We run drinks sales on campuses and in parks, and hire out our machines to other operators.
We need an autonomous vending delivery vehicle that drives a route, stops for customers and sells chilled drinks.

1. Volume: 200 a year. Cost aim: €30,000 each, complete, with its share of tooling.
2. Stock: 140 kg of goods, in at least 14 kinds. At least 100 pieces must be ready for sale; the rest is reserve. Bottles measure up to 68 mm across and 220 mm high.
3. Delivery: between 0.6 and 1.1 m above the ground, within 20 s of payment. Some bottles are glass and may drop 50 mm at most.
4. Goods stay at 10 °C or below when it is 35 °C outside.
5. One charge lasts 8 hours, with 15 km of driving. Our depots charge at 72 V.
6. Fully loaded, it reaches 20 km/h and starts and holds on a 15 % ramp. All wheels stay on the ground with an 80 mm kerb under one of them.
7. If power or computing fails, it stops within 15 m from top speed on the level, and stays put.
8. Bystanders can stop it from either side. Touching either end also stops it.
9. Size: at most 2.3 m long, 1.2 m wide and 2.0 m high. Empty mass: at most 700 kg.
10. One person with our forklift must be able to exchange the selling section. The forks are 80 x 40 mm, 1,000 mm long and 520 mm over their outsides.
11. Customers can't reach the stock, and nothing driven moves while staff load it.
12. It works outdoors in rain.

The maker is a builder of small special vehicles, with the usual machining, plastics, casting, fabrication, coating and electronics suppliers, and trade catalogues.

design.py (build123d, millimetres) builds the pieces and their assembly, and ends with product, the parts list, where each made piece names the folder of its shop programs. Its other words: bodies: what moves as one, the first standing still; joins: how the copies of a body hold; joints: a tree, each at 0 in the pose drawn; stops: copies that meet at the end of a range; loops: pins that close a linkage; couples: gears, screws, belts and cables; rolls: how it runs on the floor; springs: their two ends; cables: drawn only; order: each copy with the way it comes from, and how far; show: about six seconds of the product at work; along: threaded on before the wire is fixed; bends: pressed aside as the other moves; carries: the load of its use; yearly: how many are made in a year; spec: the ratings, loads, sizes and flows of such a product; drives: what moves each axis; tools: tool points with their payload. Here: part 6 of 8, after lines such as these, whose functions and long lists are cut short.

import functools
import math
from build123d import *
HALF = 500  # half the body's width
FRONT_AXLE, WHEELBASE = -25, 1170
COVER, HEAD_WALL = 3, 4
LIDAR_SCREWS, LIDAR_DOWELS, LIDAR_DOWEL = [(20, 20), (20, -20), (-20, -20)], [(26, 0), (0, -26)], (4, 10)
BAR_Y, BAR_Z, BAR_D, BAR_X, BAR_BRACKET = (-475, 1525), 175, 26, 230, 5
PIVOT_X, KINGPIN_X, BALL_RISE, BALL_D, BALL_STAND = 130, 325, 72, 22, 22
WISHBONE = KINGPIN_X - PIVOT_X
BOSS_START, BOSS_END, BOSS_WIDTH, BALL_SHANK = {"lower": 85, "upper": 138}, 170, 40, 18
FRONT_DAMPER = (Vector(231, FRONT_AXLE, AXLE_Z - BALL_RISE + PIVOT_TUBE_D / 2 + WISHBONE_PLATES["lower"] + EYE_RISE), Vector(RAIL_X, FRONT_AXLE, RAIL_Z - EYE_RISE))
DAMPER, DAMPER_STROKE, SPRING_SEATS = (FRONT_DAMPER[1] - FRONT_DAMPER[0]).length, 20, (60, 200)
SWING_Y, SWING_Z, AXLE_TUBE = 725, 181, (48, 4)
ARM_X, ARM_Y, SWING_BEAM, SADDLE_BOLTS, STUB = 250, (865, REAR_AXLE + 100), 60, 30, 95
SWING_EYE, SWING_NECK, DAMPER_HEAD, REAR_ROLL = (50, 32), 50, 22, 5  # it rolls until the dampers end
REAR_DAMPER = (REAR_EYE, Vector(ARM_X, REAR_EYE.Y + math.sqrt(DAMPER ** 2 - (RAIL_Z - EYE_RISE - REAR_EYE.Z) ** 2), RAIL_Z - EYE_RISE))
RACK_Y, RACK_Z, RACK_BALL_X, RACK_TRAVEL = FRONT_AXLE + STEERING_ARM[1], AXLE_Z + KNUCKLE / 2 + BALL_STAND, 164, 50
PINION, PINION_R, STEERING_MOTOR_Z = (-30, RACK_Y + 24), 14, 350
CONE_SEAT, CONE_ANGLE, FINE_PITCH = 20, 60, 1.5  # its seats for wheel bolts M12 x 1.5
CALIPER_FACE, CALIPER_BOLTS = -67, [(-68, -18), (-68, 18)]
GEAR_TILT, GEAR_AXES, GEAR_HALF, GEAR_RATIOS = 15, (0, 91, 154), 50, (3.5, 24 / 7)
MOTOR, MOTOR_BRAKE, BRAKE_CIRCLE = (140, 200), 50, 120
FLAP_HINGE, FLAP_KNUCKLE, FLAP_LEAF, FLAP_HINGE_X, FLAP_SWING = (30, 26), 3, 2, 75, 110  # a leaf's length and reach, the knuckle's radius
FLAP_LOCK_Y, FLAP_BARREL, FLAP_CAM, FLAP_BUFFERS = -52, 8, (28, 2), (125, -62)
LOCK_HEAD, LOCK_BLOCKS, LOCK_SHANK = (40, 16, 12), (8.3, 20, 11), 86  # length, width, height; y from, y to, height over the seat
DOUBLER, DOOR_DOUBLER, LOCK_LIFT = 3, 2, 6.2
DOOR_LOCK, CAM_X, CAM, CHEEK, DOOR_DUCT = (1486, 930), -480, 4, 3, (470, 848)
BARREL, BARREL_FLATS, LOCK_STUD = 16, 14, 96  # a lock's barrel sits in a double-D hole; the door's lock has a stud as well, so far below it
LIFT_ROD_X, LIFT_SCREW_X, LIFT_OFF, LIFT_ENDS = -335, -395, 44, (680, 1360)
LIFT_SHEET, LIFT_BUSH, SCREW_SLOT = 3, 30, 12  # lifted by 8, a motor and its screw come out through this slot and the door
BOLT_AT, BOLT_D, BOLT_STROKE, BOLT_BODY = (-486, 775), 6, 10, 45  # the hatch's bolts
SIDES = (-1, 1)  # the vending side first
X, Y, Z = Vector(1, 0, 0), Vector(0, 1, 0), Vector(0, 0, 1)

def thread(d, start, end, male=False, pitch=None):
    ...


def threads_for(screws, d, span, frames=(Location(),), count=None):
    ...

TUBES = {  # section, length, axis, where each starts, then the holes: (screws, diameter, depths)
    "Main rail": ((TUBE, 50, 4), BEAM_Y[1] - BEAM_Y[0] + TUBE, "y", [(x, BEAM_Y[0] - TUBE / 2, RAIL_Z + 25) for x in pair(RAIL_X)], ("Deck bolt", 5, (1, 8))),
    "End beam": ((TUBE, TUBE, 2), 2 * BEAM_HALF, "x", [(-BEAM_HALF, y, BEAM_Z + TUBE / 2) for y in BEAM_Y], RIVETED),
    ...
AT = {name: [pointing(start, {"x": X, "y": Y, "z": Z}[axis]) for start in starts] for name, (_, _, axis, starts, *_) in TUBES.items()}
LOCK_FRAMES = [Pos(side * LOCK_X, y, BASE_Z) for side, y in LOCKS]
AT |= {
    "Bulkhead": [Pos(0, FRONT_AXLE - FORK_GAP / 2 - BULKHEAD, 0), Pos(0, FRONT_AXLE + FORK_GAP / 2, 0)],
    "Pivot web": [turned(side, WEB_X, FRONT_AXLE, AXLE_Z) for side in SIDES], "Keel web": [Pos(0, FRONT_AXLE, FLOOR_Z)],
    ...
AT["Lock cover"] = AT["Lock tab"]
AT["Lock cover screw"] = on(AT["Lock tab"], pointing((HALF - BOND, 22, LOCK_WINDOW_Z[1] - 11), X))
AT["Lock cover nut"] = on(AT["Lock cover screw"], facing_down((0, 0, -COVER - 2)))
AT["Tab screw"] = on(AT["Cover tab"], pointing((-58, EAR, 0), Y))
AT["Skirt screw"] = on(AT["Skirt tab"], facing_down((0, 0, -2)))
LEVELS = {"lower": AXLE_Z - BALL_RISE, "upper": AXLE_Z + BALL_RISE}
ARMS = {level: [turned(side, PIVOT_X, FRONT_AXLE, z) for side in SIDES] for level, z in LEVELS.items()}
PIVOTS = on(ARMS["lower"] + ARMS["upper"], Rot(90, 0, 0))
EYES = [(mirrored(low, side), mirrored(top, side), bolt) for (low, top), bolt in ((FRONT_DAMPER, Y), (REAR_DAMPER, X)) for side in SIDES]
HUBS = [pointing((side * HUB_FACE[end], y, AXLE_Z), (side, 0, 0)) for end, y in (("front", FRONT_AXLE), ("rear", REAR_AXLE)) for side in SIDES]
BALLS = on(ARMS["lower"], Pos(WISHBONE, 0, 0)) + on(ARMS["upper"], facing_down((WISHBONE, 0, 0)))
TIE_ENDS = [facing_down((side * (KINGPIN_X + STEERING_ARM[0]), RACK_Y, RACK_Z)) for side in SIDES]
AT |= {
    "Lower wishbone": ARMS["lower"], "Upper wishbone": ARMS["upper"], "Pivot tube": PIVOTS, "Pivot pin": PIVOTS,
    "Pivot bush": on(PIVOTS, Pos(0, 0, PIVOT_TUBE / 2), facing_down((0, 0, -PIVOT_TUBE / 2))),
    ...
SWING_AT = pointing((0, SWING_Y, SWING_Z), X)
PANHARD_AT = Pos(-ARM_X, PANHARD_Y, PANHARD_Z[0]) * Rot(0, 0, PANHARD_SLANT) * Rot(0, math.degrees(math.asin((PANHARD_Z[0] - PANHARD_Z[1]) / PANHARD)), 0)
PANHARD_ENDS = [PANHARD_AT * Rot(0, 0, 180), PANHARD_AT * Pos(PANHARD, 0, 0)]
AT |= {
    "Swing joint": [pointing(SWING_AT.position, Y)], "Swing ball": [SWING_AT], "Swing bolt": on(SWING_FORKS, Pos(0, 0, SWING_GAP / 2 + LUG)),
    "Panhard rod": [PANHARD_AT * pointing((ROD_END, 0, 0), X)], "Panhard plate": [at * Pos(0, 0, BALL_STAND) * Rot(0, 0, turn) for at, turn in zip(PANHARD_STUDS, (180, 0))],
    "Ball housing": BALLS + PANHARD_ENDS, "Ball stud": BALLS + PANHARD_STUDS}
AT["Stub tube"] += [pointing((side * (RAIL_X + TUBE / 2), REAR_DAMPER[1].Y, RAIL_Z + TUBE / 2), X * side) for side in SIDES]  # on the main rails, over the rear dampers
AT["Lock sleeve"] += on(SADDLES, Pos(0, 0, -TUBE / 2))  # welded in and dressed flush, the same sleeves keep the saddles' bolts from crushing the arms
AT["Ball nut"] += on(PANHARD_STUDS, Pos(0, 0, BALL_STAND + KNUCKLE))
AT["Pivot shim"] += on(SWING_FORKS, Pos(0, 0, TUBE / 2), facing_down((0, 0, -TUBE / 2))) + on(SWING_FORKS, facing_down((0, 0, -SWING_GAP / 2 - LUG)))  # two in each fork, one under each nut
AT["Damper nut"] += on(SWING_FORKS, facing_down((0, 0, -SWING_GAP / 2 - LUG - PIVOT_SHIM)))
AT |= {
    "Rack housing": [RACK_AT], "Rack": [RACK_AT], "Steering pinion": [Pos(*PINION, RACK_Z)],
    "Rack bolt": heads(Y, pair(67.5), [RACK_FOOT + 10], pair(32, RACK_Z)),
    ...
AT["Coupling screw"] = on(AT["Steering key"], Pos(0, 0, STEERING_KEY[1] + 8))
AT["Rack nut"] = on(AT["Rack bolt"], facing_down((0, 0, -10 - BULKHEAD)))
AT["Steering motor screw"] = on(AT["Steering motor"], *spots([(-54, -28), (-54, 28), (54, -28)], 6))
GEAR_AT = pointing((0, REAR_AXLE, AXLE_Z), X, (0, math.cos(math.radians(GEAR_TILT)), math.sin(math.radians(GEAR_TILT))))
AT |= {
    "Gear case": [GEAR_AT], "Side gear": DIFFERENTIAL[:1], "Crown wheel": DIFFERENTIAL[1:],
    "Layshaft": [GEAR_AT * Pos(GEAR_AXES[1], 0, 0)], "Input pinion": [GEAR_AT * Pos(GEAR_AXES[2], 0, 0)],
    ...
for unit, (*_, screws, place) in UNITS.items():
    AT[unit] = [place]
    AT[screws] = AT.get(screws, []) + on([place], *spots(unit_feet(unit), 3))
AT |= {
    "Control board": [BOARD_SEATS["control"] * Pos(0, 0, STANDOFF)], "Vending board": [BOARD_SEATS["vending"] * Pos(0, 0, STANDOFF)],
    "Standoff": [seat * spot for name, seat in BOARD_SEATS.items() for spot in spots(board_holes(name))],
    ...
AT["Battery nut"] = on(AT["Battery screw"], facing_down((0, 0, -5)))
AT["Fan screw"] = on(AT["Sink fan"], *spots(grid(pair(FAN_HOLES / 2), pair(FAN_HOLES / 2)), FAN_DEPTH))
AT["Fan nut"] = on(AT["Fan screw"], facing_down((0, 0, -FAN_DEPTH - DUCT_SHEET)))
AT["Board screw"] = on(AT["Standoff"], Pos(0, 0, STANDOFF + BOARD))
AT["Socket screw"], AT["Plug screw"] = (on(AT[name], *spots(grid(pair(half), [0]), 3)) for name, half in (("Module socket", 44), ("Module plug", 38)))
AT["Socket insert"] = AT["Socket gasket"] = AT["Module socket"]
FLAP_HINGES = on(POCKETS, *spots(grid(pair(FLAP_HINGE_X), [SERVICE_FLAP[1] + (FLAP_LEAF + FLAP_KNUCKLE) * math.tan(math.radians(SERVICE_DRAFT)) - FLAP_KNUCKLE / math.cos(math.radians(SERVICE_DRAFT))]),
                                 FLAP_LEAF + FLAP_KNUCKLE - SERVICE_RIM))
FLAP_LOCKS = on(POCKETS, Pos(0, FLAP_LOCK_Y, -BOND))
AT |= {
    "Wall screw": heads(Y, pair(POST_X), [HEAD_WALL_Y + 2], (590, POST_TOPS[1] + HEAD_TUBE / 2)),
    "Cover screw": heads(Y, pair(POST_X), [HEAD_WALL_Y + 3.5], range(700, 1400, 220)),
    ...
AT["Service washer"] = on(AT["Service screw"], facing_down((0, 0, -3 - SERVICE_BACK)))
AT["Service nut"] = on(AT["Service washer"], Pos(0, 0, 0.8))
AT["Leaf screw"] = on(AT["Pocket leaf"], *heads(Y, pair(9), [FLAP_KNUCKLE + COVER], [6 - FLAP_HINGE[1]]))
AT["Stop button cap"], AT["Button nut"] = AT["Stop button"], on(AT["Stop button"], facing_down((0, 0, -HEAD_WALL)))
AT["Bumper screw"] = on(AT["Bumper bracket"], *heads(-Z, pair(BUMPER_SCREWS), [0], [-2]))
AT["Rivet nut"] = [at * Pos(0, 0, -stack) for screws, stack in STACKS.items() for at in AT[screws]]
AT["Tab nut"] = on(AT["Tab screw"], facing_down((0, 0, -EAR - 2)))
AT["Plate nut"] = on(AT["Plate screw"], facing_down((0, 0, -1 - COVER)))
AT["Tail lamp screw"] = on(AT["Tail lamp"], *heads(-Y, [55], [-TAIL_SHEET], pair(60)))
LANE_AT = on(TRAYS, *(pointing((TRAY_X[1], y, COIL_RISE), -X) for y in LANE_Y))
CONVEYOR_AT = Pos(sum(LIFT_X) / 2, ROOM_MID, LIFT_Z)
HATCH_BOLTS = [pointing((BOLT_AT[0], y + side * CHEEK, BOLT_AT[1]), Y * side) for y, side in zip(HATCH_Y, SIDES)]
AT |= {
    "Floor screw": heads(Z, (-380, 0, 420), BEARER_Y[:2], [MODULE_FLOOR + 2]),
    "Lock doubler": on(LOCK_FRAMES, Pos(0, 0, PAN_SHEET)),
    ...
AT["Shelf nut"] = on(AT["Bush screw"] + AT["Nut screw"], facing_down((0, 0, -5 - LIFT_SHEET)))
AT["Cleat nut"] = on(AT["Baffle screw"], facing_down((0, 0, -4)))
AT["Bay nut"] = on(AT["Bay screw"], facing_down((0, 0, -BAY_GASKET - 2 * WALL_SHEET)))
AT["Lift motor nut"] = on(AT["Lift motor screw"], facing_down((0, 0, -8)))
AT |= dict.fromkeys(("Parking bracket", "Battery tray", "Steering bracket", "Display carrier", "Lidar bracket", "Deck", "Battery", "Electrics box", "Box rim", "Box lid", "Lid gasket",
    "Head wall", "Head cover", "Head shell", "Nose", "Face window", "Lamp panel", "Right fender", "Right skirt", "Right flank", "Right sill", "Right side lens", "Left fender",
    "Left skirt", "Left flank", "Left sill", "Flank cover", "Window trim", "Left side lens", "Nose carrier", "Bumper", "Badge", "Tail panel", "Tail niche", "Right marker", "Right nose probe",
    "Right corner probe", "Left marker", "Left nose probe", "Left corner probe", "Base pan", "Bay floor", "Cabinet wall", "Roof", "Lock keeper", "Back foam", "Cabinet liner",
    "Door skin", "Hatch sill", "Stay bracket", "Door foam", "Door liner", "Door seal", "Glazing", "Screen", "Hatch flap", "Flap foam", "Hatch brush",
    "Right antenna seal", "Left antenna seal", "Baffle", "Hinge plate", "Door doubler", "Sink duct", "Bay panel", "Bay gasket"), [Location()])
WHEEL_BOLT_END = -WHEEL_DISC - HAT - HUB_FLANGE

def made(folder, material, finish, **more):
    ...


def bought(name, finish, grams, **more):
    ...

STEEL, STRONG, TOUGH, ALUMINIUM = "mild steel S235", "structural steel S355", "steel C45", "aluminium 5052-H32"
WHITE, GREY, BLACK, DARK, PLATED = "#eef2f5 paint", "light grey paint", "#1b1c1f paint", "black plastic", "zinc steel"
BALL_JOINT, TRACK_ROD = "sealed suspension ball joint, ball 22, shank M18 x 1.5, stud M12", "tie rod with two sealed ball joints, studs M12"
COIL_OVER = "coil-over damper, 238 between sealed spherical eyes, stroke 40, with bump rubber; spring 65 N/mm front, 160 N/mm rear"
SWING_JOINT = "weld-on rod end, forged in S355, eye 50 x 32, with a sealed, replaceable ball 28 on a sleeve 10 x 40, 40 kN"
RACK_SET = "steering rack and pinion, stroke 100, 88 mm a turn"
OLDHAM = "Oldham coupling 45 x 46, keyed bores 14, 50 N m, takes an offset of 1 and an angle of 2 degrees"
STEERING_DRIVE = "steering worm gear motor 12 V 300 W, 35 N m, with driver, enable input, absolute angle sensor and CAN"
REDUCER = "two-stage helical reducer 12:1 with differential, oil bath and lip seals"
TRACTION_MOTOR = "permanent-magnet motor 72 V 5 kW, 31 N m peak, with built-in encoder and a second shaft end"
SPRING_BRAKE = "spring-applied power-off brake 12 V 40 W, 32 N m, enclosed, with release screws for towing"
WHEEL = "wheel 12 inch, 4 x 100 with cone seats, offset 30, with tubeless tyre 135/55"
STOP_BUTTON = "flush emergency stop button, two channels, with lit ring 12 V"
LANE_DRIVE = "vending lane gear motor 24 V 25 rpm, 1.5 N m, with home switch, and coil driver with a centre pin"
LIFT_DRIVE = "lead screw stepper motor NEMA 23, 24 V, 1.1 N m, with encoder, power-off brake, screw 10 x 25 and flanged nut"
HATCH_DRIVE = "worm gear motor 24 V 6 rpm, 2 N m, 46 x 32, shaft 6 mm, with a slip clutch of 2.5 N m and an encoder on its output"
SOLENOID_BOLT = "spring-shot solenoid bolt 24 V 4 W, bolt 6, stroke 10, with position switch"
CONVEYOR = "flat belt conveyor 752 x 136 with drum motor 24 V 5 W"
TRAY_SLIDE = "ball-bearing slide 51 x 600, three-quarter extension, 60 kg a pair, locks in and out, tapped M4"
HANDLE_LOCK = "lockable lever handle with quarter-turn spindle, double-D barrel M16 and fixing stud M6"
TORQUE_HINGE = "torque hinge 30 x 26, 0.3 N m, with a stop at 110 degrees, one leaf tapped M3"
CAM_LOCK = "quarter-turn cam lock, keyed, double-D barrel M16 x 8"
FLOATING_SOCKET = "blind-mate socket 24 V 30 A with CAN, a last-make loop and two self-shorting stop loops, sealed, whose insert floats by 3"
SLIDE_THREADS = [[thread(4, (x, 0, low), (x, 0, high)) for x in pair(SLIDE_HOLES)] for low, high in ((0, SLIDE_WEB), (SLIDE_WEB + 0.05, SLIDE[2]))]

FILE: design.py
STUD_THREAD = [thread(12, (0, 0, BALL_STAND), (0, 0, BALL_STAND + 24), True)]
AXLE_THREAD = [thread(16, (0, 0, 3), (0, 0, 25), True)]
BAR_THREADS = threads_for("Bar screw", 6, (BAR_BRACKET, 18), AT["Front bar"], 4)
PIECES = {
    # frame
    "Main rail": made("main_rail", STEEL, BLACK),
    "End beam": made("end_beam", STEEL, BLACK),
    "End post": made("end_post", STEEL, BLACK),
    "Keel": made("keel", STEEL, BLACK),
    "Cross tube": made("cross_tube", STEEL, BLACK),
    "Floor rail": made("floor_rail", STEEL, BLACK),
    "Mid post": made("mid_post", STEEL, BLACK),
    "Side rail": made("side_rail", STEEL, BLACK),
    "Head sill": made("head_sill", STEEL, BLACK),
    "Head beam": made("head_beam", STEEL, BLACK),
    "Front post": made("front_post", STEEL, BLACK),
    "Rear post": made("rear_post", STEEL, BLACK),
    "Head tie": made("head_tie", STEEL, BLACK),
    "Wheel house": made("wheel_house", STEEL, BLACK),
    "Bulkhead": made("bulkhead", STEEL, BLACK),
    "Pivot web": made("pivot_web", STEEL, BLACK),
    "Keel web": made("keel_web", STEEL, BLACK),
    "Deck rib": made("deck_rib", STEEL, BLACK),
    "Swing lug": made("swing_lug", STEEL, BLACK),
    "Lidar plate": made("lidar_plate", STEEL, BLACK),
    "Cover ear": made("cover_ear", STEEL, BLACK),
    "Parking bracket": made("parking_bracket", STEEL, BLACK),
    "Battery tray": made("battery_tray", STEEL, BLACK),
    "Sink duct": made("sink_duct", STEEL, BLACK),
    "Lock tab": made("lock_tab", STEEL, BLACK),
    "Steering bracket": made("steering_bracket", STEEL, BLACK),
    "Display carrier": made("display_carrier", STEEL, BLACK),
    "Lidar bracket": made("lidar_bracket", STEEL, BLACK),
    "Antenna bracket": made("antenna_bracket", STEEL, BLACK),
    "Frame lug": made("damper_lug", STEEL, BLACK),
    "Front bar bracket": made("front_bar_bracket", STRONG, BLACK),
    "Rear bar bracket": made("rear_bar_bracket", STRONG, BLACK),
    "Lock sleeve": made("lock_sleeve", STEEL, BLACK),
    "Rivet nut": bought("blind rivet nut M5, reduced head, sheet 0.5-3, steel", PLATED, 1.64, material="zinc steel", threads=[thread(5, (0, 0, -6.4), (0, 0, -11.9))]),
    # deck and module locks
    "Deck": made("deck", STEEL, GREY),
    "Deck screw": {"bought": "TAPPING 4.8x9.5"},
    "Deck bolt": bought("hex flange bolt M5 x 16, class 8.8, zinc plated, DIN 6921", PLATED, 4.9, threads=[thread(5, (0, 0, -1.6), (0, 0, -16), True)]),
    "Lock seat": made("lock_seat", STEEL, PLATED),
    "Seat screw": {"bought": "ISO10642 M5x20"},
    "Lock screw": made("lock_screw", TOUGH, PLATED, threads=[thread(12, (0, 0, -46), (0, 0, -LOCK_SHANK), True)]),
    "Lock nut": {"bought": "ISO7040 M12"},
    "Lock cover": made("lock_cover", "ABS", WHITE),
    "Lock cover screw": {"bought": "ISO7380 M4x8", "finish": "white paint"},
    "Lock cover nut": {"bought": "CLINCH M4"},
    # suspension
    "Lower wishbone": made("lower_wishbone", STRONG, BLACK),
    "Upper wishbone": made("upper_wishbone", STEEL, BLACK),
    "Pivot tube": made("pivot_tube", STEEL, BLACK),

    "Joint boss": made("joint_boss", STRONG, BLACK),
    "Lower joint boss": made("lower_joint_boss", STRONG, BLACK),
    "Arm lug": made("damper_lug", STEEL, BLACK),
    "Pivot pin": made("pivot_pin", TOUGH, PLATED),
    "Pivot bush": bought("flanged composite bush 16 x 18 x 17, flange 24", "bronze", 8),
    "Pivot shim": bought("hardened shim washer 10.5 x 25 x 2, stainless, picked in steps of 0.1", "stainless steel", 6),
    "Pivot bolt": bought("hex flange bolt M10 x 25, class 10.9, zinc flake, DIN 6921", PLATED, 31, threads=[thread(10, (0, 0, -3), (0, 0, -25), True)]),
    "Ball housing": bought(BALL_JOINT, "blackened steel", 170, threads=[thread(BALL_SHANK, (BOSS_END - WISHBONE, 0, 0), (BOSS_END - WISHBONE - 32, 0, 0), True, FINE_PITCH)]),
    "Ball stud": bought(BALL_JOINT, PLATED, 80, threads=STUD_THREAD),
    "Ball nut": {"bought": "ISO7040 M12"},
    "Knuckle": made("knuckle", STRONG, BLACK),
    "Steering arm": made("steering_arm", STRONG, BLACK),
    "Stub axle": made("stub_axle", STRONG, BLACK, threads=AXLE_THREAD),
    "Damper body": bought(COIL_OVER, BLACK, 900),
    "Damper rod": bought(COIL_OVER, "chrome", 500),
    "Damper ball": bought(COIL_OVER, "chrome", 38),
    "Road spring": bought(COIL_OVER, "red paint", 520, material="spring steel"),
    "Rear spring": bought(COIL_OVER, "red paint", 930, material="spring steel"),
    "Bump rubber": bought(COIL_OVER, "black rubber", 40, material="rubber"),
    "Damper bolt": {"bought": "ISO4017 M10x55"},
    "Damper nut": {"bought": "ISO7040 M10"},  # class 10; 70 N m on the swing bolts
    # steering
    "Rack housing": bought(RACK_SET, "aluminium", 950),
    "Rack": bought(RACK_SET, "steel", 820, threads=[thread(12, (s * (RACK_BALL_X - BALL_STAND), 0, 0), (s * (RACK_BALL_X - BALL_STAND - 27), 0, 0)) for s in SIDES]),
    "Steering pinion": bought(RACK_SET, "steel", 200),
    "Rack bolt": {"bought": "ISO4017 M8x25"},
    "Rack nut": {"bought": "ISO7040 M8"},
    "Tie rod": bought(TRACK_ROD, "blackened steel", 320),
    "Tie rod inner stud": bought(TRACK_ROD, PLATED, 80, threads=STUD_THREAD),
    "Tie rod outer stud": bought(TRACK_ROD, PLATED, 80, threads=STUD_THREAD),
    "Coupling": bought(OLDHAM, "steel", 180, threads=threads_for("Coupling screw", 6, (-5, 7.5), AT["Coupling"][:1], 1)),
    "Coupling slider": bought(OLDHAM, "bronze", 130),
    "Coupling screw": {"bought": "ISO4026 M6x8"},
    "Steering key": bought("parallel key DIN6885 A 5 x 5 x 20, steel C45", "steel", 3.7),
    "Steering motor": bought(STEERING_DRIVE, BLACK, 3400),
    "Steering output": bought(STEERING_DRIVE, "steel", 330),
    "Steering motor screw": {"bought": "ISO7380 M6x12"},
    # rear axle
    "Trailing arm": made("trailing_arm", STRONG, BLACK),
    "Swing beam": made("swing_beam", STRONG, BLACK),
    "Stub tube": made("stub_tube", STRONG, BLACK),
    "Swing joint": bought(SWING_JOINT, BLACK, 670, material=STRONG),
    "Swing ball": bought(SWING_JOINT, "chrome", 93),
    "Swing bolt": bought("hex flange bolt M10 x 70, class 10.9, zinc flake, DIN 6921", PLATED, 59, threads=[thread(10, (0, 0, -44), (0, 0, -70), True)]),
    "Panhard plate": made("panhard_plate", STRONG, BLACK),
    "Panhard rod": made("panhard_rod", STEEL, BLACK),
    "Axle tube": made("axle_tube", STRONG, BLACK),
    "Axle flange": made("axle_flange", STRONG, BLACK),
    "Axle saddle": made("axle_saddle", STEEL, BLACK),
    "Bearing housing": made("bearing_housing", STEEL, BLACK),
    "Caliper plate": made("caliper_plate", STEEL, BLACK),
    "Gear case": bought(REDUCER, "aluminium", 4200, threads=[t for screws in ("Axle bolt", "Motor bolt") for t in threads_for(screws, 8, (8, 21), AT["Gear case"])]),
    "Side gear": bought(REDUCER, "steel", 700),
    "Crown wheel": bought(REDUCER, "steel", 2000),
    "Layshaft": bought(REDUCER, "steel", 1300),
    "Input pinion": bought(REDUCER, "steel", 340),
    "Motor stator": bought(TRACTION_MOTOR, "aluminium", 12000, threads=threads_for("Motor brake bolt", 6, (MOTOR_BRAKE, MOTOR_BRAKE + 12), AT["Motor stator"])),
    "Motor rotor": bought(TRACTION_MOTOR, "steel", 4500),
    "Axle bolt": {"bought": "ISO4017 M8x20"},
    "Axle dowel": bought("diamond dowel pin 8 x 16, hardened and ground, shank 8 p6, nose 7.96", "steel", 5),
    "Motor bolt": {"bought": "ISO4017 M8x20"},
    "Motor brake": bought(SPRING_BRAKE, "blackened steel", 4300),
    "Motor brake disc": bought(SPRING_BRAKE, "steel", 300),
    "Motor brake bolt": {"bought": "ISO4017 M6x60"},
    "Half shaft": made("half_shaft", "alloy steel 42CrMo4", "blackened steel", threads=AXLE_THREAD),
    "Key": bought("parallel key DIN6885 A 8 x 7 x 36, steel C45", "steel", 15),
    "Retainer": made("retainer", STEEL, PLATED),
    "Retainer screw": {"bought": "ISO7380 M5x12"},
    # hubs, brakes and wheels
    "Front hub": made("front_hub", TOUGH, PLATED),
    "Rear hub": made("rear_hub", TOUGH, PLATED),
    "Bearing inner ring": {"bought": "BEARING 6205"},
    "Bearing outer ring": {"bought": "BEARING 6205"},
    "Front spacer": made("front_spacer", TOUGH, PLATED),
    "Rear spacer": made("rear_spacer", TOUGH, PLATED),
    "Hub washer": made("hub_washer", STRONG, PLATED),
    "Hub nut": {"bought": "ISO7040 M16"},
    "Brake disc": bought("brake disc 210 x 8, 4 x 100", "steel", 2100, material="cast iron"),
    "Caliper": bought("hydraulic brake caliper, 34 piston, with pads and a lever for a parking cable", "dark grey paint", 950, threads=[thread(8, (*at, CALIPER_FACE), (*at, CALIPER_FACE + 15)) for at in CALIPER_BOLTS]),
    "Caliper bolt": {"bought": "ISO4017 M8x20"},
    "Rim": bought(WHEEL, BLACK, 3300, material="aluminium"),
    "Tyre": bought(WHEEL, "black rubber", 4200, material="rubber"),
    "Wheel bolt": bought("wheel bolt M12 x 1.5 x 22 with a cone of 60 degrees, class 10.9", PLATED, 52, threads=[thread(12, (0, 0, -9), (0, 0, WHEEL_BOLT_END), True, FINE_PITCH)]),
    "Wheel trim": bought("wheel trim 12 inch, 16 spokes", "chrome", 150, material="ABS", threads=threads_for("Trim screw", 4, (0, 8), HUBS[:1], 1)),
    "Trim screw": {"bought": "ISO4026 M4x8"},
    "Brake unit": bought("electro-hydraulic brake actuator 12 V 240 W with master cylinder, stop input and CAN", "aluminium", 2800),
    "Brake unit screw": {"bought": "ISO7380 M5x10"},
    "Parking actuator": bought("cable parking brake actuator 12 V 150 W, 2500 N, self-locking, with CAN", BLACK, 1600),
    # supply and control
    "Battery": bought("LiFePO4 battery pack 72 V 80 Ah with management, protection, thermistors, insulation monitor and CAN", "dark grey paint", 56000),
    "Battery screw": {"bought": "ISO7380 M6x16"},
    "Battery nut": {"bought": "ISO7040 M6"},
    "Electrics box": made("electrics_box", STEEL, GREY),
    "Box rim": made("box_rim", STEEL, GREY),
    "Box lid": made("box_lid", STEEL, GREY),
    "Box screw": {"bought": "ISO7380 M5x16"},
    "Lid screw": {"bought": "ISO7380 M5x10"},
    "Lid gasket": bought("closed-cell foam gasket, 3 thick, self-adhesive", "black rubber", 14, material="foam"),
    "Grommet": bought("rubber grommet for a 34 hole, bore 28", "black rubber", 4, material="rubber EPDM"),
    "Heat sink": bought("extruded heat sink 354 x 180 x 38, black anodised, tapped M5", "blackened steel", 2350, threads=threads_for("Power unit screw", 5, (5, 12.5), AT["Heat sink"])),
    "Sink fan": bought("axial fan 80 x 80 x 32, 12 V 9 W, 130 m3/h, 170 Pa, IP68, with finger guard and speed signal", DARK, 150),
    "Fan screw": {"bought": "ISO7380 M4x40"},
    "Fan nut": {"bought": "CLINCH M4"},
    "Traction controller": bought("motor controller 72 V, 120 A from the pack, 200 A in the phases, with key input and precharge, brake output and CAN, cooled at its base", "aluminium", 2100),
    "Contactor": bought("contactor 100 V 200 A, coil 12 V, with mirror contact", DARK, 430),
    "Main fuse": bought("fuse 125 A in its holder", DARK, 120),
    "Branch fuses": bought("covered three-way fuse block 125 V DC with a common stud, ceramic fuses 6.3 x 32 of 10 A, 25 A and 15 A, breaking 10 kA", DARK, 90),
    "Minus bar": bought("insulated bus bar 150 A with four studs and cover", DARK, 110),
    "Charge relay": bought("two-pole charge contactor 100 V 50 A with fuse 40 A, coil 12 V", DARK, 320),
    "Control converter": bought("isolated DC-DC converter 72 V to 12 V 1000 W, output set to 13.8 V, with input fuse, inrush limiter and current limit, cooled at its base", "aluminium", 950),
    "Service converter": bought("isolated DC-DC converter 72 V to 24 V 600 W, with input fuse, inrush limiter, current limit and enable, cooled at its base", "aluminium", 700),
    "Box unit screw": {"bought": "TAPPING 4.8x9.5"},
    "Power unit screw": {"bought": "ISO7380 M5x12"},
    "Control board": made("control_board", "FR4", "green plastic"),
    "Standoff": {"bought": "STANDOFF M3x8"},
    "Board screw": {"bought": "ISO7380 M3x6"},
    "Module socket": bought(FLOATING_SOCKET, DARK, 150),
    "Socket insert": bought(FLOATING_SOCKET, DARK, 60),
    "Socket gasket": bought(FLOATING_SOCKET, "black rubber", 1, material="foam"),
    "Socket screw": {"bought": "TAPPING 4.2x9.5"},
    # inside the head
    "Head shelf": made("head_shelf", STEEL, GREY),
    "Shelf screw": {"bought": "TAPPING 4.8x9.5"},
    "Floor lid": made("floor_lid", ALUMINIUM, "aluminium"),
    "Floor lid screw": {"bought": "TAPPING 4.8x9.5"},
    "Chute grommet": bought("rubber edge grommet strip for sheet of 2, 710 long", "black rubber", 22, material="rubber EPDM"),
    "Horn": bought("waterproof horn and warning loudspeaker 12 V 20 W", DARK, 330),
    "Horn screw": {"bought": "TAPPING 4.8x9.5"},
    "Backup battery": bought("sealed lead battery 12 V 18 Ah in its holder, with fuse 100 A", DARK, 5400),
    "Backup relay": bought("battery isolator 12 V 100 A with remote input and low-voltage cut-off", DARK, 300),
    "Stop relay": bought("two-channel safety relay 12 V for stop buttons, guard contacts and contact edges, with feedback loop, three instant outputs and a delayed one", "yellow plastic", 450),
    "Sensor hub": bought("fused sensor hub 12 V 100 A with Ethernet switch, lamp outputs and ultrasonic controller", "aluminium", 650),
    "Driving computer": bought("fanless driving computer 12 V 120 W", "blackened steel", 5200),
    "Router": bought("5G router 12 V 10 W", BLACK, 520),
    "Satellite receiver": bought("RTK receiver with inertial unit 12 V 5 W", "blue paint", 480),
    "Head unit screw": {"bought": "TAPPING 4.8x9.5"},
    "Text display": bought("LED matrix display 12 V 30 W, 520 x 150", DARK, 1900),
    "Front camera": bought("stereo camera 12 V 3 W", DARK, 110),
    "Display screw": {"bought": "TAPPING 4.8x9.5"},
    "Head wall": made("head_wall", ALUMINIUM, WHITE),
    "Head cover": made("head_cover", ALUMINIUM, WHITE),
    "Wall screw": {"bought": "ISO7380 M5x16"},
    "Cover screw": {"bought": "ISO7380 M5x16"},
    # covers
    "Head shell": made("head_shell", "ABS", WHITE),
    "Nose": made("nose", "ABS", WHITE),
    "Face window": made("face_window", "PC", "#0c0d10 plastic"),
    "Window trim": bought("EPDM glazing strip 14 x 1.5, self-adhesive", "black rubber", 42, material="rubber EPDM"),
    "Lamp panel": made("lamp_panel", "PC", "#0c0d10 plastic"),
    "Right fender": made("right_fender", "ABS", WHITE),
    "Right skirt": made("right_skirt", "ABS", WHITE),
    "Right flank": made("right_flank", ALUMINIUM, BLACK),
    "Right sill": made("right_sill", ALUMINIUM, WHITE),
    "Right side lens": made("right_side_lens", "acrylic", "#5a2620 plastic"),
    "Left fender": made("left_fender", "ABS", WHITE),
    "Left skirt": made("left_skirt", "ABS", WHITE),
    "Left flank": made("left_flank", ALUMINIUM, BLACK),
    "Left sill": made("left_sill", ALUMINIUM, WHITE),
    "Flank cover": made("flank_cover", ALUMINIUM, BLACK),
    "Left side lens": made("left_side_lens", "acrylic", "#5a2620 plastic"),
    "Flank screw": {"bought": "ISO7380 M5x16"},
    "Arch clip": bought("nylon push-in trim clip for a 6 hole, head 14", DARK, 0.6, material="nylon"),
    "Nose carrier": made("nose_carrier", STEEL, BLACK),
    "Nose screw": {"bought": "ISO7380 M5x16"},
    "Cover tab": made("cover_tab", STEEL, BLACK),
    "Tab nut": {"bought": "CLINCH M5"},
    "Tab screw": {"bought": "ISO7380 M5x8"},
    "Skirt tab": made("skirt_tab", STEEL, BLACK),
    "Skirt screw": {"bought": "ISO7380 M5x16"},
    "Bumper": made("bumper", "ABS", BLACK),
    "Bumper bracket": made("bumper_bracket", STEEL, BLACK),
    "Bumper screw": {"bought": "ISO7380 M5x16"},
    "Badge": made("badge", "PA12", BLACK),
    "Number plate": made("number_plate", ALUMINIUM, WHITE),
    "Plate screw": {"bought": "ISO7380 M4x10", "finish": "stainless steel"},
    "Plate nut": {"bought": "ISO10511 M4"},
    "Tail panel": made("tail_panel", ALUMINIUM, WHITE),
    "Tail niche": made("tail_niche", STEEL, BLACK),
    "Niche screw": {"bought": "ISO7380 M5x16"},
    "Service tray": made("service_tray", "ABS", DARK),
    "Service flap": made("service_flap", ALUMINIUM, WHITE),
    "Service switch": bought("three-pole main switch 12 V 10 A, lockable, IP67, with flange gasket", "red plastic", 220),
    "Charging socket": bought("finger-proof charging socket 100 V 32 A with pilot and auxiliary contacts, IP67, with flange gasket", DARK, 180),
    "Service screw": {"bought": "ISO7380 M4x16", "finish": "stainless steel"},
    "Service washer": {"bought": "ISO7089 M4"},
    "Service nut": {"bought": "ISO10511 M4"},
    "Pocket leaf": bought(TORQUE_HINGE, WHITE, 13, threads=threads_for("Leaf screw", 3, (COVER, COVER + FLAP_LEAF), AT["Pocket leaf"][:1], 2)),
    "Flap leaf": bought(TORQUE_HINGE, WHITE, 12),
    "Leaf screw": {"bought": "ISO7380 M3x6", "finish": "stainless steel"},
    "Flap buffer": bought("self-adhesive rubber buffer 10 x 2.4", "black rubber", 0.2, material="rubber EPDM"),
    "Flap lock": bought(CAM_LOCK, WHITE, 8, threads=[thread(BARREL, (0, 0, 0), (0, 0, -FLAP_BARREL), True, 1)]),
    "Flap lock plug": bought(CAM_LOCK, WHITE, 7, threads=[thread(4, (0, 0, -FLAP_BARREL - 0.8 - FLAP_CAM[1]), (0, 0, 4 - FLAP_BARREL))]),
    "Flap lock nut": bought("panel nut M16 x 1", PLATED, 5, threads=[thread(BARREL, (0, 0, 0), (0, 0, 4), pitch=1)]),
    "Flap cam": bought("cranked cam 28 for a cam lock, square 7", PLATED, 8),
    "Flap cam screw": {"bought": "ISO7380 M4x6"},
    # lamps and sensors
    "Right head lamp": bought("LED head lamp 12 V 12 W, right", DARK, 260),
    "Right marker": bought("LED direction indicator and marker lamp 12 V 5 W, right", "orange plastic", 60),
    "Right nose probe": bought("ultrasonic probe 12 V with sloped bezel, front right", DARK, 45),
    "Right corner probe": bought("ultrasonic probe 12 V with sloped bezel, corner right", DARK, 45),
    "Left head lamp": bought("LED head lamp 12 V 12 W, left", DARK, 260),
    "Left marker": bought("LED direction indicator and marker lamp 12 V 5 W, left", "orange plastic", 60),
    "Left nose probe": bought("ultrasonic probe 12 V with sloped bezel, front left", DARK, 45),
    "Left corner probe": bought("ultrasonic probe 12 V with sloped bezel, corner left", DARK, 45),
    "Flat probe": bought("ultrasonic probe 12 V", DARK, 35),
    "Light guide": made("light_guide", "acrylic", "white plastic"),
    "Camera dome": bought("dome camera 12 V 3 W", DARK, 160),
    "Roof camera": bought("side camera 12 V 2 W", "dark grey plastic", 110),
    "Rear camera": bought("reversing camera 12 V 2 W", DARK, 25),
    "Roof lidar": bought("32-line lidar 12 V 14 W with antenna mast", "#1d2229 paint", 2600, threads=[thread(16, (0, 0, 156), (0, 0, 168), True), *threads_for("Lidar screw", 6, (4, 16), AT["Roof lidar"])]),
    "Lidar seal": bought("EPDM collar seal for 170 in a hole of 174", "black rubber", 32, material="rubber EPDM"),
    "Satellite antenna": bought("GNSS disc antenna 260", "#2b323b plastic", 550, threads=[thread(16, (0, 0, 0), (0, 0, 14))]),
    "Lidar screw": {"bought": "ISO7380 M6x12"},
    "Corner lidar": bought("16-line lidar 12 V 8 W, 103 x 72", "#22364d paint", 830, threads=[thread(6, (*spot, 0), (*spot, 12)) for spot in LIDAR_SCREWS]),
    "Corner lidar screw": {"bought": "ISO7380 M6x16"},
    "Lidar dowel": {"bought": "ISO2338 4x10"},
    "Antenna": bought("5G antenna with status lamp 12 V 1 W", DARK, 520, threads=threads_for("Antenna screw", 5, (3, 14), AT["Antenna"][:1], 2)),
    "Antenna screw": {"bought": "ISO7380 M5x12"},
    "Right antenna seal": bought("bead of polyurethane sealant, right", "black rubber", 9, material="rubber"),
    "Left antenna seal": bought("bead of polyurethane sealant, left", "black rubber", 9, material="rubber"),
    "Stop button": bought(STOP_BUTTON, "#8c1f24 plastic", 90, threads=[thread(48, (0, 0, 0), (0, 0, -16), True)]),
    "Stop button cap": bought(STOP_BUTTON, "white plastic", 8),
    "Button nut": bought("panel nut M48 x 1.5", DARK, 8, threads=[thread(48, (0, 0, 0), (0, 0, 6))]),
    "Rear radar": bought("radar 77 GHz 12 V 4 W", DARK, 280, threads=threads_for("Radar screw", 5, (2, 12), AT["Rear radar"])),
    "Radar screw": {"bought": "ISO7380 M5x10"},
    "Tail lamp": bought("LED tail, brake and direction indicator lamp 12 V 8 W", "red plastic", 190, threads=threads_for("Tail lamp screw", 4, (2, 12), AT["Tail lamp"][:1], 2)),
    "Tail lamp screw": {"bought": "ISO7380 M4x10"},
    "Front bar": bought("safety contact edge on an aluminium core, bowed, 1036 wide", "#2a2b2e plastic", 950, threads=BAR_THREADS),
    "Rear bar": bought("safety contact edge on an aluminium core, 970 long", "#2a2b2e plastic", 750, threads=BAR_THREADS),
    "Bar screw": {"bought": "ISO7380 M6x16"},
    # module cabinet
    "Base pan": made("base_pan", STEEL, WHITE),
    "Lock doubler": made("lock_doubler", STEEL, WHITE),
    "Guide strip": made("guide_strip", STEEL, WHITE),
    "Bay floor": made("bay_floor", STEEL, WHITE),
    "Cabinet wall": made("cabinet_wall", STEEL, WHITE),
    "Roof": made("roof", STEEL, WHITE),
    "Lock keeper": made("lock_keeper", STRONG, WHITE),
    "Bearer": made("bearer", STEEL, WHITE),
    "Door rail": made("door_rail", STEEL, WHITE),
    "Door stile": made("door_stile", STEEL, WHITE),
    "Lower socket": made("lower_socket", STEEL, WHITE),
    "Hinge plate": made("hinge_plate", STEEL, WHITE),
    "Upper socket": made("upper_socket", STEEL, WHITE),
    "Door bush": bought("flanged composite bush 10 x 12 x 12, flange 18", "bronze", 4),
    "Floor foam": made("floor_foam", "foam", "grey plastic"),
    "Deck foam": made("deck_foam", "foam", "grey plastic"),
    "Partition foam": made("partition_foam", "foam", "grey plastic"),
    "End foam": made("end_foam", "foam", "grey plastic"),
    "Back foam": made("back_foam", "foam", "grey plastic"),
    "Deck liner": made("deck_liner", ALUMINIUM, "aluminium"),
    "Cabinet liner": made("cabinet_liner", STEEL, WHITE),
    "Runner": made("runner", STEEL, WHITE),
    "Evaporator rail": made("evaporator_rail", STEEL, WHITE),
    "Lift foot": made("lift_foot", STEEL, WHITE),
    "Lift head": made("lift_head", STEEL, WHITE),
    "Baffle cleat": made("baffle_cleat", STEEL, WHITE),
    "Sensor cleat": made("sensor_cleat", STEEL, WHITE),
    "Cleat nut": {"bought": "CLINCH M5"},
    "Baffle": made("baffle", ALUMINIUM, "aluminium"),
    "Baffle screw": bought("flat knurled screw DIN653 M5 x 10, stainless", "stainless steel", 11, threads=[thread(5, (0, 0, 0), (0, 0, -10), True)]),
    "Floor screw": {"bought": "TAPPING 4.8x9.5"},
    "Module plug": bought("blind-mate plug 24 V 30 A with CAN and two stop loops", DARK, 90),
    "Plug screw": {"bought": "TAPPING 4.2x9.5"},
    "Condensing unit": bought("condensing unit R290, 24 V 160 W, with fan, drier, evaporating tray, slotted feet and self-sealing pipe couplings", BLACK, 9500),
    "Cooling screw": {"bought": "ISO7380 M5x10"},
    "Cooling stud": bought("slotted shoulder screw DIN923 M5 x 3.2, stainless", "stainless steel", 4, threads=[thread(5, (0, 0, 0), (0, 0, -7), True)]),
    "Cooling nut": {"bought": "CLINCH M5"},
    "Condenser collar": bought("closed-cell foam strip 10 x 5.5, self-adhesive", "black rubber", 4, material="foam"),
    "Bay panel": made("bay_panel", STEEL, WHITE),
    "Outlet duct": made("outlet_duct", STEEL, WHITE),
    "Bay gasket": bought("closed-cell foam strip 18 x 3, self-adhesive", "black rubber", 9, material="foam"),
    "Bay screw": {"bought": "ISO7380 M5x10", "finish": "stainless steel"},
    "Bay nut": {"bought": "CLINCH M5"},
    "Evaporator": bought("evaporator with two fans 24 V 4 W, drip tray and probe", "aluminium", 3800),
    "Evaporator screw": {"bought": "TAPPING 4.8x9.5"},
    "Partition sleeve": bought("rubber cable sleeve for a 34 hole, bore 28, 26 long", "black rubber", 10, material="rubber EPDM"),
    "Light strip": bought("LED light strip 24 V 8 W", "#bfe6ff plastic", 110),
    "Roof antenna": bought("flat 4G antenna", "#23262c plastic", 190),
    "Control panel": made("control_panel", STEEL, GREY),
    "Panel screw": {"bought": "TAPPING 4.8x9.5"},
    "Vending board": made("vending_board", "FR4", "green plastic"),
    "Module fuses": bought("fuse block 24 V with blade fuses 5 A, 10 A and 15 A", DARK, 90),
    "Payment unit": bought("payment and telemetry computer 24 V 10 W", BLACK, 380),
    "Lift driver": bought("twin stepper driver 24 V 3 A with brake outputs and a safe torque-off input", "blackened steel", 420),
    "Guard relay": bought("safety relay 24 V 2 W for three two-channel sensors, with three force-guided contacts and a signal contact", "yellow plastic", 190),
    "Panel unit screw": {"bought": "TAPPING 4.8x9.5"},
    # trays and lift
    "Tray": made("tray", STEEL, GREY),
    "Divider": made("divider", STEEL, GREY),
    "Tray screw": {"bought": "ISO7380 M4x8"},
    "Runner screw": {"bought": "ISO7380 M4x8"},
    "Cabinet rail": bought(TRAY_SLIDE, PLATED, 560, threads=SLIDE_THREADS[0]),
    "Tray rail": bought(TRAY_SLIDE, PLATED, 440, threads=SLIDE_THREADS[1]),
    "Lane motor": bought(LANE_DRIVE, "white plastic", 190),
    "Coil driver": bought(LANE_DRIVE, DARK, 45, material="acetal (POM)", threads=threads_for("Coil screw", 4, (0, 10), LANE_AT[:1], 1)),
    "Coil screw": {"bought": "ISO4026 M4x10"},
    "Lane screw": {"bought": "TAPPING 2.9x6.5"},
    "Coil": made("coil", "stainless steel 304", "stainless steel"),
    "Riser": made("riser", ALUMINIUM, "aluminium"),
    "Riser screw": {"bought": "TAPPING 2.9x6.5"},
    "Lift shelf": made("lift_shelf", ALUMINIUM, GREY),
    "Lift hood": made("lift_hood", ALUMINIUM, GREY),
    "Conveyor frame": bought(CONVEYOR, "aluminium", 1500, threads=threads_for("Conveyor screw", 3, (LIFT_SHEET, LIFT_SHEET + 4), [CONVEYOR_AT])),
    "Conveyor belt": bought(CONVEYOR, "dark grey rubber", 360, material="rubber"),
    "Conveyor drum": bought(CONVEYOR, "steel", 220),
    "Conveyor screw": {"bought": "ISO7380 M3x6"},
    "Lift rod": bought("hardened and ground shaft 12 h6 x 680, ends tapped M6", "chrome", 600, threads=[thread(6, (0, 0, z), (0, 0, abs(z - 15))) for z in (0, LIFT_ENDS[1] - LIFT_ENDS[0])]),
    "Rod screw": {"bought": "ISO4017 M6x10"},
    "Rod collar": bought("adjusting ring DIN705 A 12", "blackened steel", 24, threads=[thread(6, (6, 0, 6), (11, 0, 6))]),
    "Collar screw": {"bought": "ISO4026 M6x8"},
    "Linear bush": bought("linear bearing for a 12 shaft, with a two-hole flange", "steel", 76),
    "Bush screw": {"bought": "ISO7380 M4x10"},
    "Lift motor": bought(LIFT_DRIVE, BLACK, 900),
    "Lead screw": bought(LIFT_DRIVE, "stainless steel", 560),
    "Lead nut": bought(LIFT_DRIVE, "brass", 55),
    "Nut screw": {"bought": "ISO7380 M4x10"},
    "Shelf nut": {"bought": "CLINCH M4"},
    "Lift motor screw": {"bought": "ISO7380 M4x16"},
    "Lift motor nut": {"bought": "ISO10511 M4"},
    "Screw bush": bought("flanged composite bush 10 x 12 x 7, flange 18", "bronze", 3),
    "Lift sensor": bought("flat inductive proximity sensor 24 V, NPN, factor 1: range 5 on aluminium as on steel", DARK, 15),
    "Lift sensor screw": {"bought": "ISO7380 M5x8"},
    # door and hatch
    "Door skin": made("door_skin", STEEL, WHITE),
    "Hatch cheek": made("hatch_cheek", STEEL, WHITE),
    "Hatch sill": made("hatch_sill", STEEL, WHITE),
    "Stay bracket": made("stay_bracket", STEEL, WHITE),
    "Stay post": made("stay_post", STEEL, WHITE),
    "Hinge collar": made("hinge_collar", STEEL, WHITE),
    "Door doubler": made("door_doubler", STEEL, WHITE),
    "Hinge pin": {"bought": "ISO2338 10x40"},
    "Hinge screw": {"bought": "ISO4026 M5x6"},
    "Door stay": made("door_stay", STRONG, PLATED),
    "Stay washer": {"bought": "ISO7089 M8"},
    "Stay screw": {"bought": "ISO7380 M8x12"},
    "Door foam": made("door_foam", "foam", "grey plastic"),
    "Door liner": made("door_liner", ALUMINIUM, "aluminium"),
    "Door seal": bought("door seal frame, EPDM bulb profile 9 x 19.5", "black rubber", 330, material="rubber EPDM"),
    "Glazing": bought("stepped double glazing 901 x 418 x 26, toughened", "clear", 7400, material="glass"),
    "Screen": bought("touch screen 10 inch 24 V 8 W with code reader", "#3a2c33 plastic", 620),
    "Hatch flap": made("hatch_flap", ALUMINIUM, WHITE),
    "Flap grip": made("flap_grip", "aluminium 6061-T6", BLACK),
    "Flap hub": made("flap_hub", "aluminium 6061-T6", WHITE),
    "Hub screw": {"bought": "ISO4026 M4x6"},
    "Flap foam": made("flap_foam", "foam", "grey plastic"),
    "Hatch brush": bought("brush seal frame for a flap, soft pile", "black rubber", 40, material="felt"),
    "Flap pin": {"bought": "ISO2338 6x24"},
    "Hatch motor": bought(HATCH_DRIVE, "zinc steel", 150),
    "Hatch output": bought(HATCH_DRIVE, "steel", 15),
    "Hatch motor screw": {"bought": "ISO7380 M3x25"},
    "Bolt solenoid": bought(SOLENOID_BOLT, "zinc steel", 130),
    "Hatch bolt": bought(SOLENOID_BOLT, "stainless steel", 16),
    "Solenoid screw": {"bought": "ISO7380 M3x6"},
    "Lock body": bought(HANDLE_LOCK, BLACK, 110, threads=[thread(16, (0, 0, 0), (0, 0, -16), True, 1), thread(6, (LOCK_STUD, 0, 0), (LOCK_STUD, 0, -11), True)]),
    "Lock handle": bought(HANDLE_LOCK, BLACK, 140, threads=[thread(5, (0, 0, -HALF - CAM_X - 2.8), (0, 0, -HALF - CAM_X + 9))]),
    "Door lock nut": bought("panel nut M16 x 1", PLATED, 5, threads=[thread(16, (0, 0, 0), (0, 0, 4)) | {"pitch": 1}]),
    "Lock stud nut": {"bought": "ISO7040 M6"},
    "Lock cam": made("lock_cam", STRONG, PLATED),
    "Cam screw": {"bought": "ISO7380 M5x10"},
    "Guard sensor": bought("inductive safety sensor 24 V, two channels, range 8, IP67", "yellow plastic", 30),
    "Guard screw": {"bought": "TAPPING 4.2x9.5"},
    "Rail sleeve": bought("rubber cable sleeve for a 10 hole, bore 6, 30 long", "black rubber", 2, material="rubber EPDM"),
}


# ---------------------------------------------------------------- the product: lists of copies
def every(*names):
    return [f"{name}-{k + 1}" for name in names for k in range(len(AT[name]))]


def share(k, of, *names):
    """Of each name's copies, the k-th of so many equal shares."""
    return [copy for name in names for count in [len(AT[name]) // of] for copy in every(name)[k * count:(k + 1) * count]]


def lots(name, *counts):
    """A name's copies, dealt in their order into lots of these sizes."""
    rest = iter(every(name))
    return [[next(rest) for _ in range(count)] for count in counts]


def place_of(copy):
    name, number = copy.rsplit("-", 1)
    return Plane(AT[name][int(number) - 1])


def listed(copies):
    return every(copies) if isinstance(copies, str) else copies


def joined(kind, many, few):
    """Each of the first copies is joined to its own among the second."""
    many, few = listed(many), listed(few)
    return [[copy, few[k * len(few) // len(many)], kind] for k, copy in enumerate(many)]


def crossed(kind, first, second):
    return [[a, b, kind] for a in listed(first) for b in listed(second)]


def tube_at(copy):
    """The tube in whose wall a rivet nut sits."""
    point = place_of(copy).offset(-1).origin
    return next(tube for name, ((w, h, _), length, *_) in TUBES.items() for tube in every(name) for p in [place_of(tube).to_local_coords(point)]
                if abs(p.X) < w / 2 and abs(p.Y) < h / 2 and 0 < p.Z < length)


def xyz(point):
    return [round(v, 4) + 0.0 for v in point]


def put(copies, way=None, travel=60):
    return [{"put": listed(copies), **({"from": xyz(way), "travel": travel} if way else {})}]


def led(copies, *moves):
    return [{"put": listed(copies), "path": [xyz(move) for move in moves]}]


def driven(copies, travel=30, way=1):
    """Each copy comes along its own z."""
    steps = {}
    for copy in listed(copies):
        steps.setdefault(tuple(xyz(place_of(copy).z_dir * way)), []).append(copy)
    return [step for direction, group in steps.items() for step in put(group, Vector(direction), travel)]


def singly(copies, travel=30):
    return [step for copy in listed(copies) for step in driven([copy], travel)]


def group(name, *steps):
    return [{"group": name, "steps": [step for some in steps for step in some]}]


def from_sides(travel, *names):
    return [step for k, side in enumerate(SIDES) for step in put(share(k, 2, *names), X * side, travel)]


def joint(name, kind, base, at, axis, span=None, **more):
    return {"name": name, "type": kind, "on": base, "moves": name, "at": xyz(at), "axis": xyz(axis), **({"range": span} if span else {}), **more}


def arm_range(pivot, eyes):
    """How far an arm swings down and up until its damper ends; all in the plane of the swing."""
    a, b = ((eye - pivot).length for eye in eyes)
    angle = lambda length: math.degrees(math.acos((a * a + b * b - length * length) / (2 * a * b)))
    return [round(angle(DAMPER) - angle(DAMPER + change), 2) for change in (DAMPER_STROKE, -DAMPER_STROKE)]


HANDS = ("right", "left")
CORNERS = [f"{hand} {end}" for end in ("front", "rear") for hand in HANDS]

FRONT_SWING, REAR_SWING = arm_range(Vector(PIVOT_X, FRONT_AXLE, LEVELS["lower"]), FRONT_DAMPER), arm_range(Vector(ARM_X, SWING_Y, SWING_Z), REAR_DAMPER)
KNUCKLE_NUTS, PANHARD_NUTS = lots("Ball nut", 6, 2)
DAMPER_NUTS, JOINT_NUT, SADDLE_NUTS = lots("Damper nut", 8, 1, 4)
*WISHBONE_SHIMS, JOINT_SHIMS, SADDLE_SHIMS, JOINT_WASHER, SADDLE_WASHERS = lots("Pivot shim", *[2] * len(PIVOTS), 2, 8, 1, 4)
JOINT_BOLT, ARM_BOLTS = lots("Swing bolt", 1, 4)
WHEEL_PARTS = ("Brake disc", "Rim", "Tyre", "Wheel bolt", "Wheel trim", "Trim screw")
BODIES = {
    "frame": [],
    "rack": every("Rack", "Tie rod inner stud"),
    "steering shaft": every("Steering pinion", "Coupling", "Coupling slider", "Steering key", "Coupling screw", "Steering output"),
    "rear axle": every("Trailing arm", "Axle tube", "Axle flange", "Axle saddle", "Bearing housing", "Caliper plate", "Gear case", "Motor stator", "Axle bolt", "Motor bolt", "Retainer", "Retainer screw",
                       "Axle dowel", "Motor brake", "Motor brake bolt", "Swing beam", "Swing joint")
    + share(2, 3, "Bearing outer ring") + share(1, 2, "Arm lug", "Lock sleeve", "Caliper", "Caliper bolt") + share(1, 4, "Damper ball", "Damper bolt") + DAMPER_NUTS[2:4]
    + share(0, 2, "Stub tube", "Panhard plate") + SADDLE_SHIMS + ARM_BOLTS + SADDLE_WASHERS + SADDLE_NUTS + share(4, 6, "Ball stud") + PANHARD_NUTS[:1],
    "panhard rod": every("Panhard rod") + share(2, 3, "Ball housing"),
    "layshaft": every("Layshaft"), "motor rotor": every("Input pinion", "Motor rotor", "Motor brake disc"),
    "module": every("Base pan", "Lock doubler", "Guide strip", "Bay floor", "Floor screw", "Cabinet wall", "Roof", "Lock keeper", "Bearer", "Door rail", "Door stile", "Lower socket", "Upper socket", "Door bush",
                    "Deck foam", "Partition foam", "End foam", "Back foam", "Deck liner", "Cabinet liner", "Runner", "Evaporator rail", "Lift foot", "Lift head", "Module plug", "Plug screw",
                    "Condensing unit", "Cooling screw", "Evaporator", "Evaporator screw", "Light strip", "Roof antenna", "Control panel", "Panel screw", "Vending board", "Payment unit", "Lift driver",
                    "Module fuses", "Panel unit screw", "Partition sleeve", "Cabinet rail", "Runner screw", "Lift rod", "Rod screw", "Rod collar", "Collar screw", "Lift motor", "Lift motor screw",
                    "Lift motor nut", "Screw bush", "Hinge plate", "Floor foam", "Baffle cleat", "Cleat nut", "Baffle", "Baffle screw", "Lift sensor", "Lift sensor screw",
                    "Guard sensor", "Guard screw", "Guard relay", "Sensor cleat", "Rail sleeve", "Cooling stud", "Cooling nut", "Condenser collar", "Outlet duct", "Bay panel", "Bay gasket", "Bay screw", "Bay nut")
    + share(1, 2, "Standoff", "Board screw", "Stay post", "Stay washer", "Stay screw"),
    "lift": every("Lift shelf", "Lift hood", "Linear bush", "Bush screw", "Lead nut", "Nut screw", "Shelf nut", "Conveyor frame", "Conveyor belt", "Conveyor screw"),
    "conveyor": every("Conveyor drum"),
    "door": every("Door skin", "Hatch cheek", "Hatch sill", "Hinge collar", "Hinge pin", "Hinge screw", "Door foam", "Door liner", "Door seal", "Glazing", "Screen", "Hatch motor", "Hatch motor screw", "Lock body", "Door lock nut", "Lock stud nut",
                  "Hatch brush", "Stay bracket", "Door doubler", "Bolt solenoid", "Solenoid screw") + share(0, 2, "Stay post", "Stay washer", "Stay screw"),
    "door stay": every("Door stay"),
    "hatch": every("Hatch flap", "Flap grip", "Flap foam", "Flap hub", "Hub screw", "Flap pin", "Hatch output"),
    "door handle": every("Lock handle", "Lock cam", "Cam screw")}
JOINTS = [
    joint("rack", "slide", "frame", (0, RACK_Y, RACK_Z), X, [-RACK_TRAVEL, RACK_TRAVEL]),
    joint("steering shaft", "hinge", "frame", (*PINION, RACK_Z), Z),
    joint("rear axle", "ball", "frame", SWING_AT.position, Z, {"tilt": [-REAR_ROLL, REAR_ROLL], "lean": [-end for end in REAR_SWING[::-1]]}),
    joint("panhard rod", "ball", "rear axle", PANHARD_AT.position, Plane(PANHARD_AT).x_dir),
    *(joint(name, "hinge", "rear axle", (GEAR_AT * Pos(x, 0, 0)).position, X) for name, x in zip(("layshaft", "motor rotor"), GEAR_AXES[1:]))]
LOOPS = [{"type": "ball", "between": ["panhard rod", "frame"], "at": xyz(PANHARD_ENDS[1].position), "axis": xyz(Z)}]
SPRINGS, COIL_SPRINGS = [], every("Road spring", "Rear spring")
STOPS = [{"joint": "rack", "at": side * RACK_TRAVEL, "between": ["Rack-1", "Rack housing-1"]} for side in SIDES]
COUPLES = [{"follows": "steering shaft", "drive": "rack", "ratio": math.degrees(1 / PINION_R), "between": ["Steering pinion-1", "Rack-1"], "unit": True},
           {"follows": "right rear wheel", "drive": "left rear wheel", "ratio": 1, "between": ["Side gear-1", "Crown wheel-1"], "unit": True},  # a differential lets them differ in a bend
           {"follows": "layshaft", "drive": "left rear wheel", "ratio": -GEAR_RATIOS[0], "between": ["Layshaft-1", "Crown wheel-1"], "unit": True},
           {"follows": "motor rotor", "drive": "layshaft", "ratio": -GEAR_RATIOS[1], "between": ["Input pinion-1", "Layshaft-1"], "unit": True}]
# 5 kW at 3500 rpm, and 31 N m at 175 A, through 12:1; 35 N m at a pinion of 14 radius; two steppers of 1.1 N m on a lead of 25.
# The one motor drives both rear wheels, and the spring brake on its shaft gives them 384 N m; the lift's rating is that of both its motors;
# the hatch's brake is its self-locking worm
DRIVES = [{"joint": "left rear wheel", "by": ["Motor stator-1", "Motor rotor-1"], "rated": 157, "peak": 360, "speed": 1750, "brake": True},
          {"joint": "rack", "by": ["Steering motor-1", "Steering output-1"], "rated": 2500, "peak": 3500, "speed": 45},
          {"joint": "lift", "by": ["Lift motor-1", "Lead screw-1"], "rated": 150, "peak": 300, "speed": 150, "brake": True},
          {"joint": "conveyor", "by": ["Conveyor frame-1", "Conveyor drum-1"], "rated": 0.2, "peak": 0.4, "speed": 720},
          {"joint": "hatch", "by": ["Hatch motor-1", "Hatch output-1"], "rated": 2, "peak": 2.5, "speed": 36, "brake": True}]

for k, (hand, side) in enumerate(zip(HANDS, SIDES)):
    lower, upper, knuckle, rod = (f"{hand} {part}" for part in ("lower arm", "upper arm", "knuckle", "tie rod"))
    BODIES[lower] = share(k, 2, "Lower wishbone", "Lower joint boss") + share(k, 4, "Pivot tube", "Pivot bush", "Arm lug") + share(k, 6, "Ball housing") + share(k, 8, "Damper ball", "Damper bolt") + [DAMPER_NUTS[k]]
    BODIES[upper] = share(k, 2, "Upper wishbone", "Joint boss") + share(k + 2, 4, "Pivot tube", "Pivot bush") + share(k + 2, 6, "Ball housing")
    BODIES[knuckle] = (share(k, 2, "Knuckle", "Steering arm", "Stub axle", "Front spacer", "Tie rod outer stud") + every("Ball stud")[k:4:2] + KNUCKLE_NUTS[k::2]
                       + share(k, 3, "Bearing inner ring") + share(k, 4, "Hub washer", "Hub nut", "Caliper", "Caliper bolt"))
    BODIES[rod] = share(k, 2, "Tie rod")
    BODIES[f"{hand} front wheel"] = share(k, 2, "Front hub") + share(k, 3, "Bearing outer ring") + share(k, 4, *WHEEL_PARTS)
    BODIES[f"{hand} rear wheel"] = (share(k, 2, "Half shaft", "Key", "Rear hub", "Rear spacer") + every(("Side gear", "Crown wheel")[k]) + share(k + 4, 6, "Bearing inner ring")
                                    + share(k + 2, 4, "Hub washer", "Hub nut", *WHEEL_PARTS))
    JOINTS += [joint(lower, "hinge", "frame", ARMS["lower"][k].position, Y * -side, FRONT_SWING), joint(upper, "hinge", "frame", ARMS["upper"][k].position, Y * -side),
               joint(knuckle, "ball", lower, BALLS[k].position, Z), joint(rod, "ball", "rack", AT["Tie rod"][k].position, X * side),
               joint(f"{hand} front wheel", "hinge", knuckle, HUBS[k].position, X), joint(f"{hand} rear wheel", "hinge", "rear axle", HUBS[k + 2].position, X)]
    LOOPS += [{"type": "ball", "between": [upper, knuckle], "at": xyz(BALLS[k + 2].position), "axis": xyz(Z)},
              {"type": "ball", "between": [rod, knuckle], "at": xyz(TIE_ENDS[k].position), "axis": xyz(Z)}]

for k, (corner, (low, top, bolt)) in enumerate(zip(CORNERS, EYES)):
    damper, rod, way = f"{corner} damper", f"{corner} damper rod", (top - low).normalized()
    BODIES[damper], BODIES[rod] = [f"Damper body-{k + 1}", COIL_SPRINGS[k]], share(k, 4, "Damper rod", "Bump rubber")
    JOINTS += [joint(damper, "ball", f"{HANDS[k]} lower arm" if k < 2 else "rear axle", low, way), joint(rod, "slide", damper, top, way)]
    LOOPS.append({"type": "ball", "between": [rod, "frame"], "at": xyz(top), "axis": xyz(bolt)})
    SPRINGS.append({"copy": COIL_SPRINGS[k], "from": [damper, xyz(low + way * SPRING_SEATS[0])], "to": [rod, xyz(low + way * SPRING_SEATS[1])]})

UNLOCKED = {}
for k, frame in enumerate(LOCK_FRAMES):
    lock, nut = f"lock {k + 1}", f"lock nut {k + 1}"
    BODIES[lock], BODIES[nut] = share(k, 4, "Lock screw"), share(k, 4, "Lock nut")
    JOINTS += [joint(lock, "turn-slide", "frame", frame.position, Z, {"slide": [0, LOCK_LIFT], "turn": [0, 90]}, after={nut: 1440, f"{lock}.slide": LOCK_LIFT},
                     holds_by=share(k, 4, "Lock nut") + share(k, 8, "Lock sleeve")),
               joint(nut, "screw", lock, frame.position, -Z, [0, 1440], pitch=1.75)]
    UNLOCKED |= {nut: 1440, f"{lock}.slide": LOCK_LIFT, f"{lock}.turn": 90}

for k, hand in enumerate(HANDS):
    flap, lock, hinge = f"{hand} service flap", f"{hand} flap lock", Plane(FLAP_HINGES[2 * k])
    BODIES[flap], BODIES[lock] = share(k, 2, "Service flap", "Flap leaf", "Flap lock", "Flap lock nut"), share(k, 2, "Flap lock plug", "Flap cam", "Flap cam screw")
    JOINTS += [joint(flap, "hinge", "frame", hinge.origin, -hinge.x_dir, [0, FLAP_SWING], after={lock: 90}, holds_by=[f"Flap leaf-{2 * k + 1}", f"Pocket leaf-{2 * k + 1}"]),
               joint(lock, "hinge", flap, FLAP_LOCKS[k].position, Plane(FLAP_LOCKS[k]).z_dir, [0, 90], holds_by=share(k, 2, "Flap lock plug", "Flap lock"))]

UNBOLTED = {}
for k in range(len(HATCH_BOLTS)):
    BODIES[latch := f"hatch bolt {k + 1}"], UNBOLTED[latch] = share(k, 2, "Hatch bolt"), BOLT_STROKE
    DRIVES.append({"joint": latch, "by": share(k, 2, "Bolt solenoid", "Hatch bolt"), "rated": 3, "peak": 6, "speed": 100})
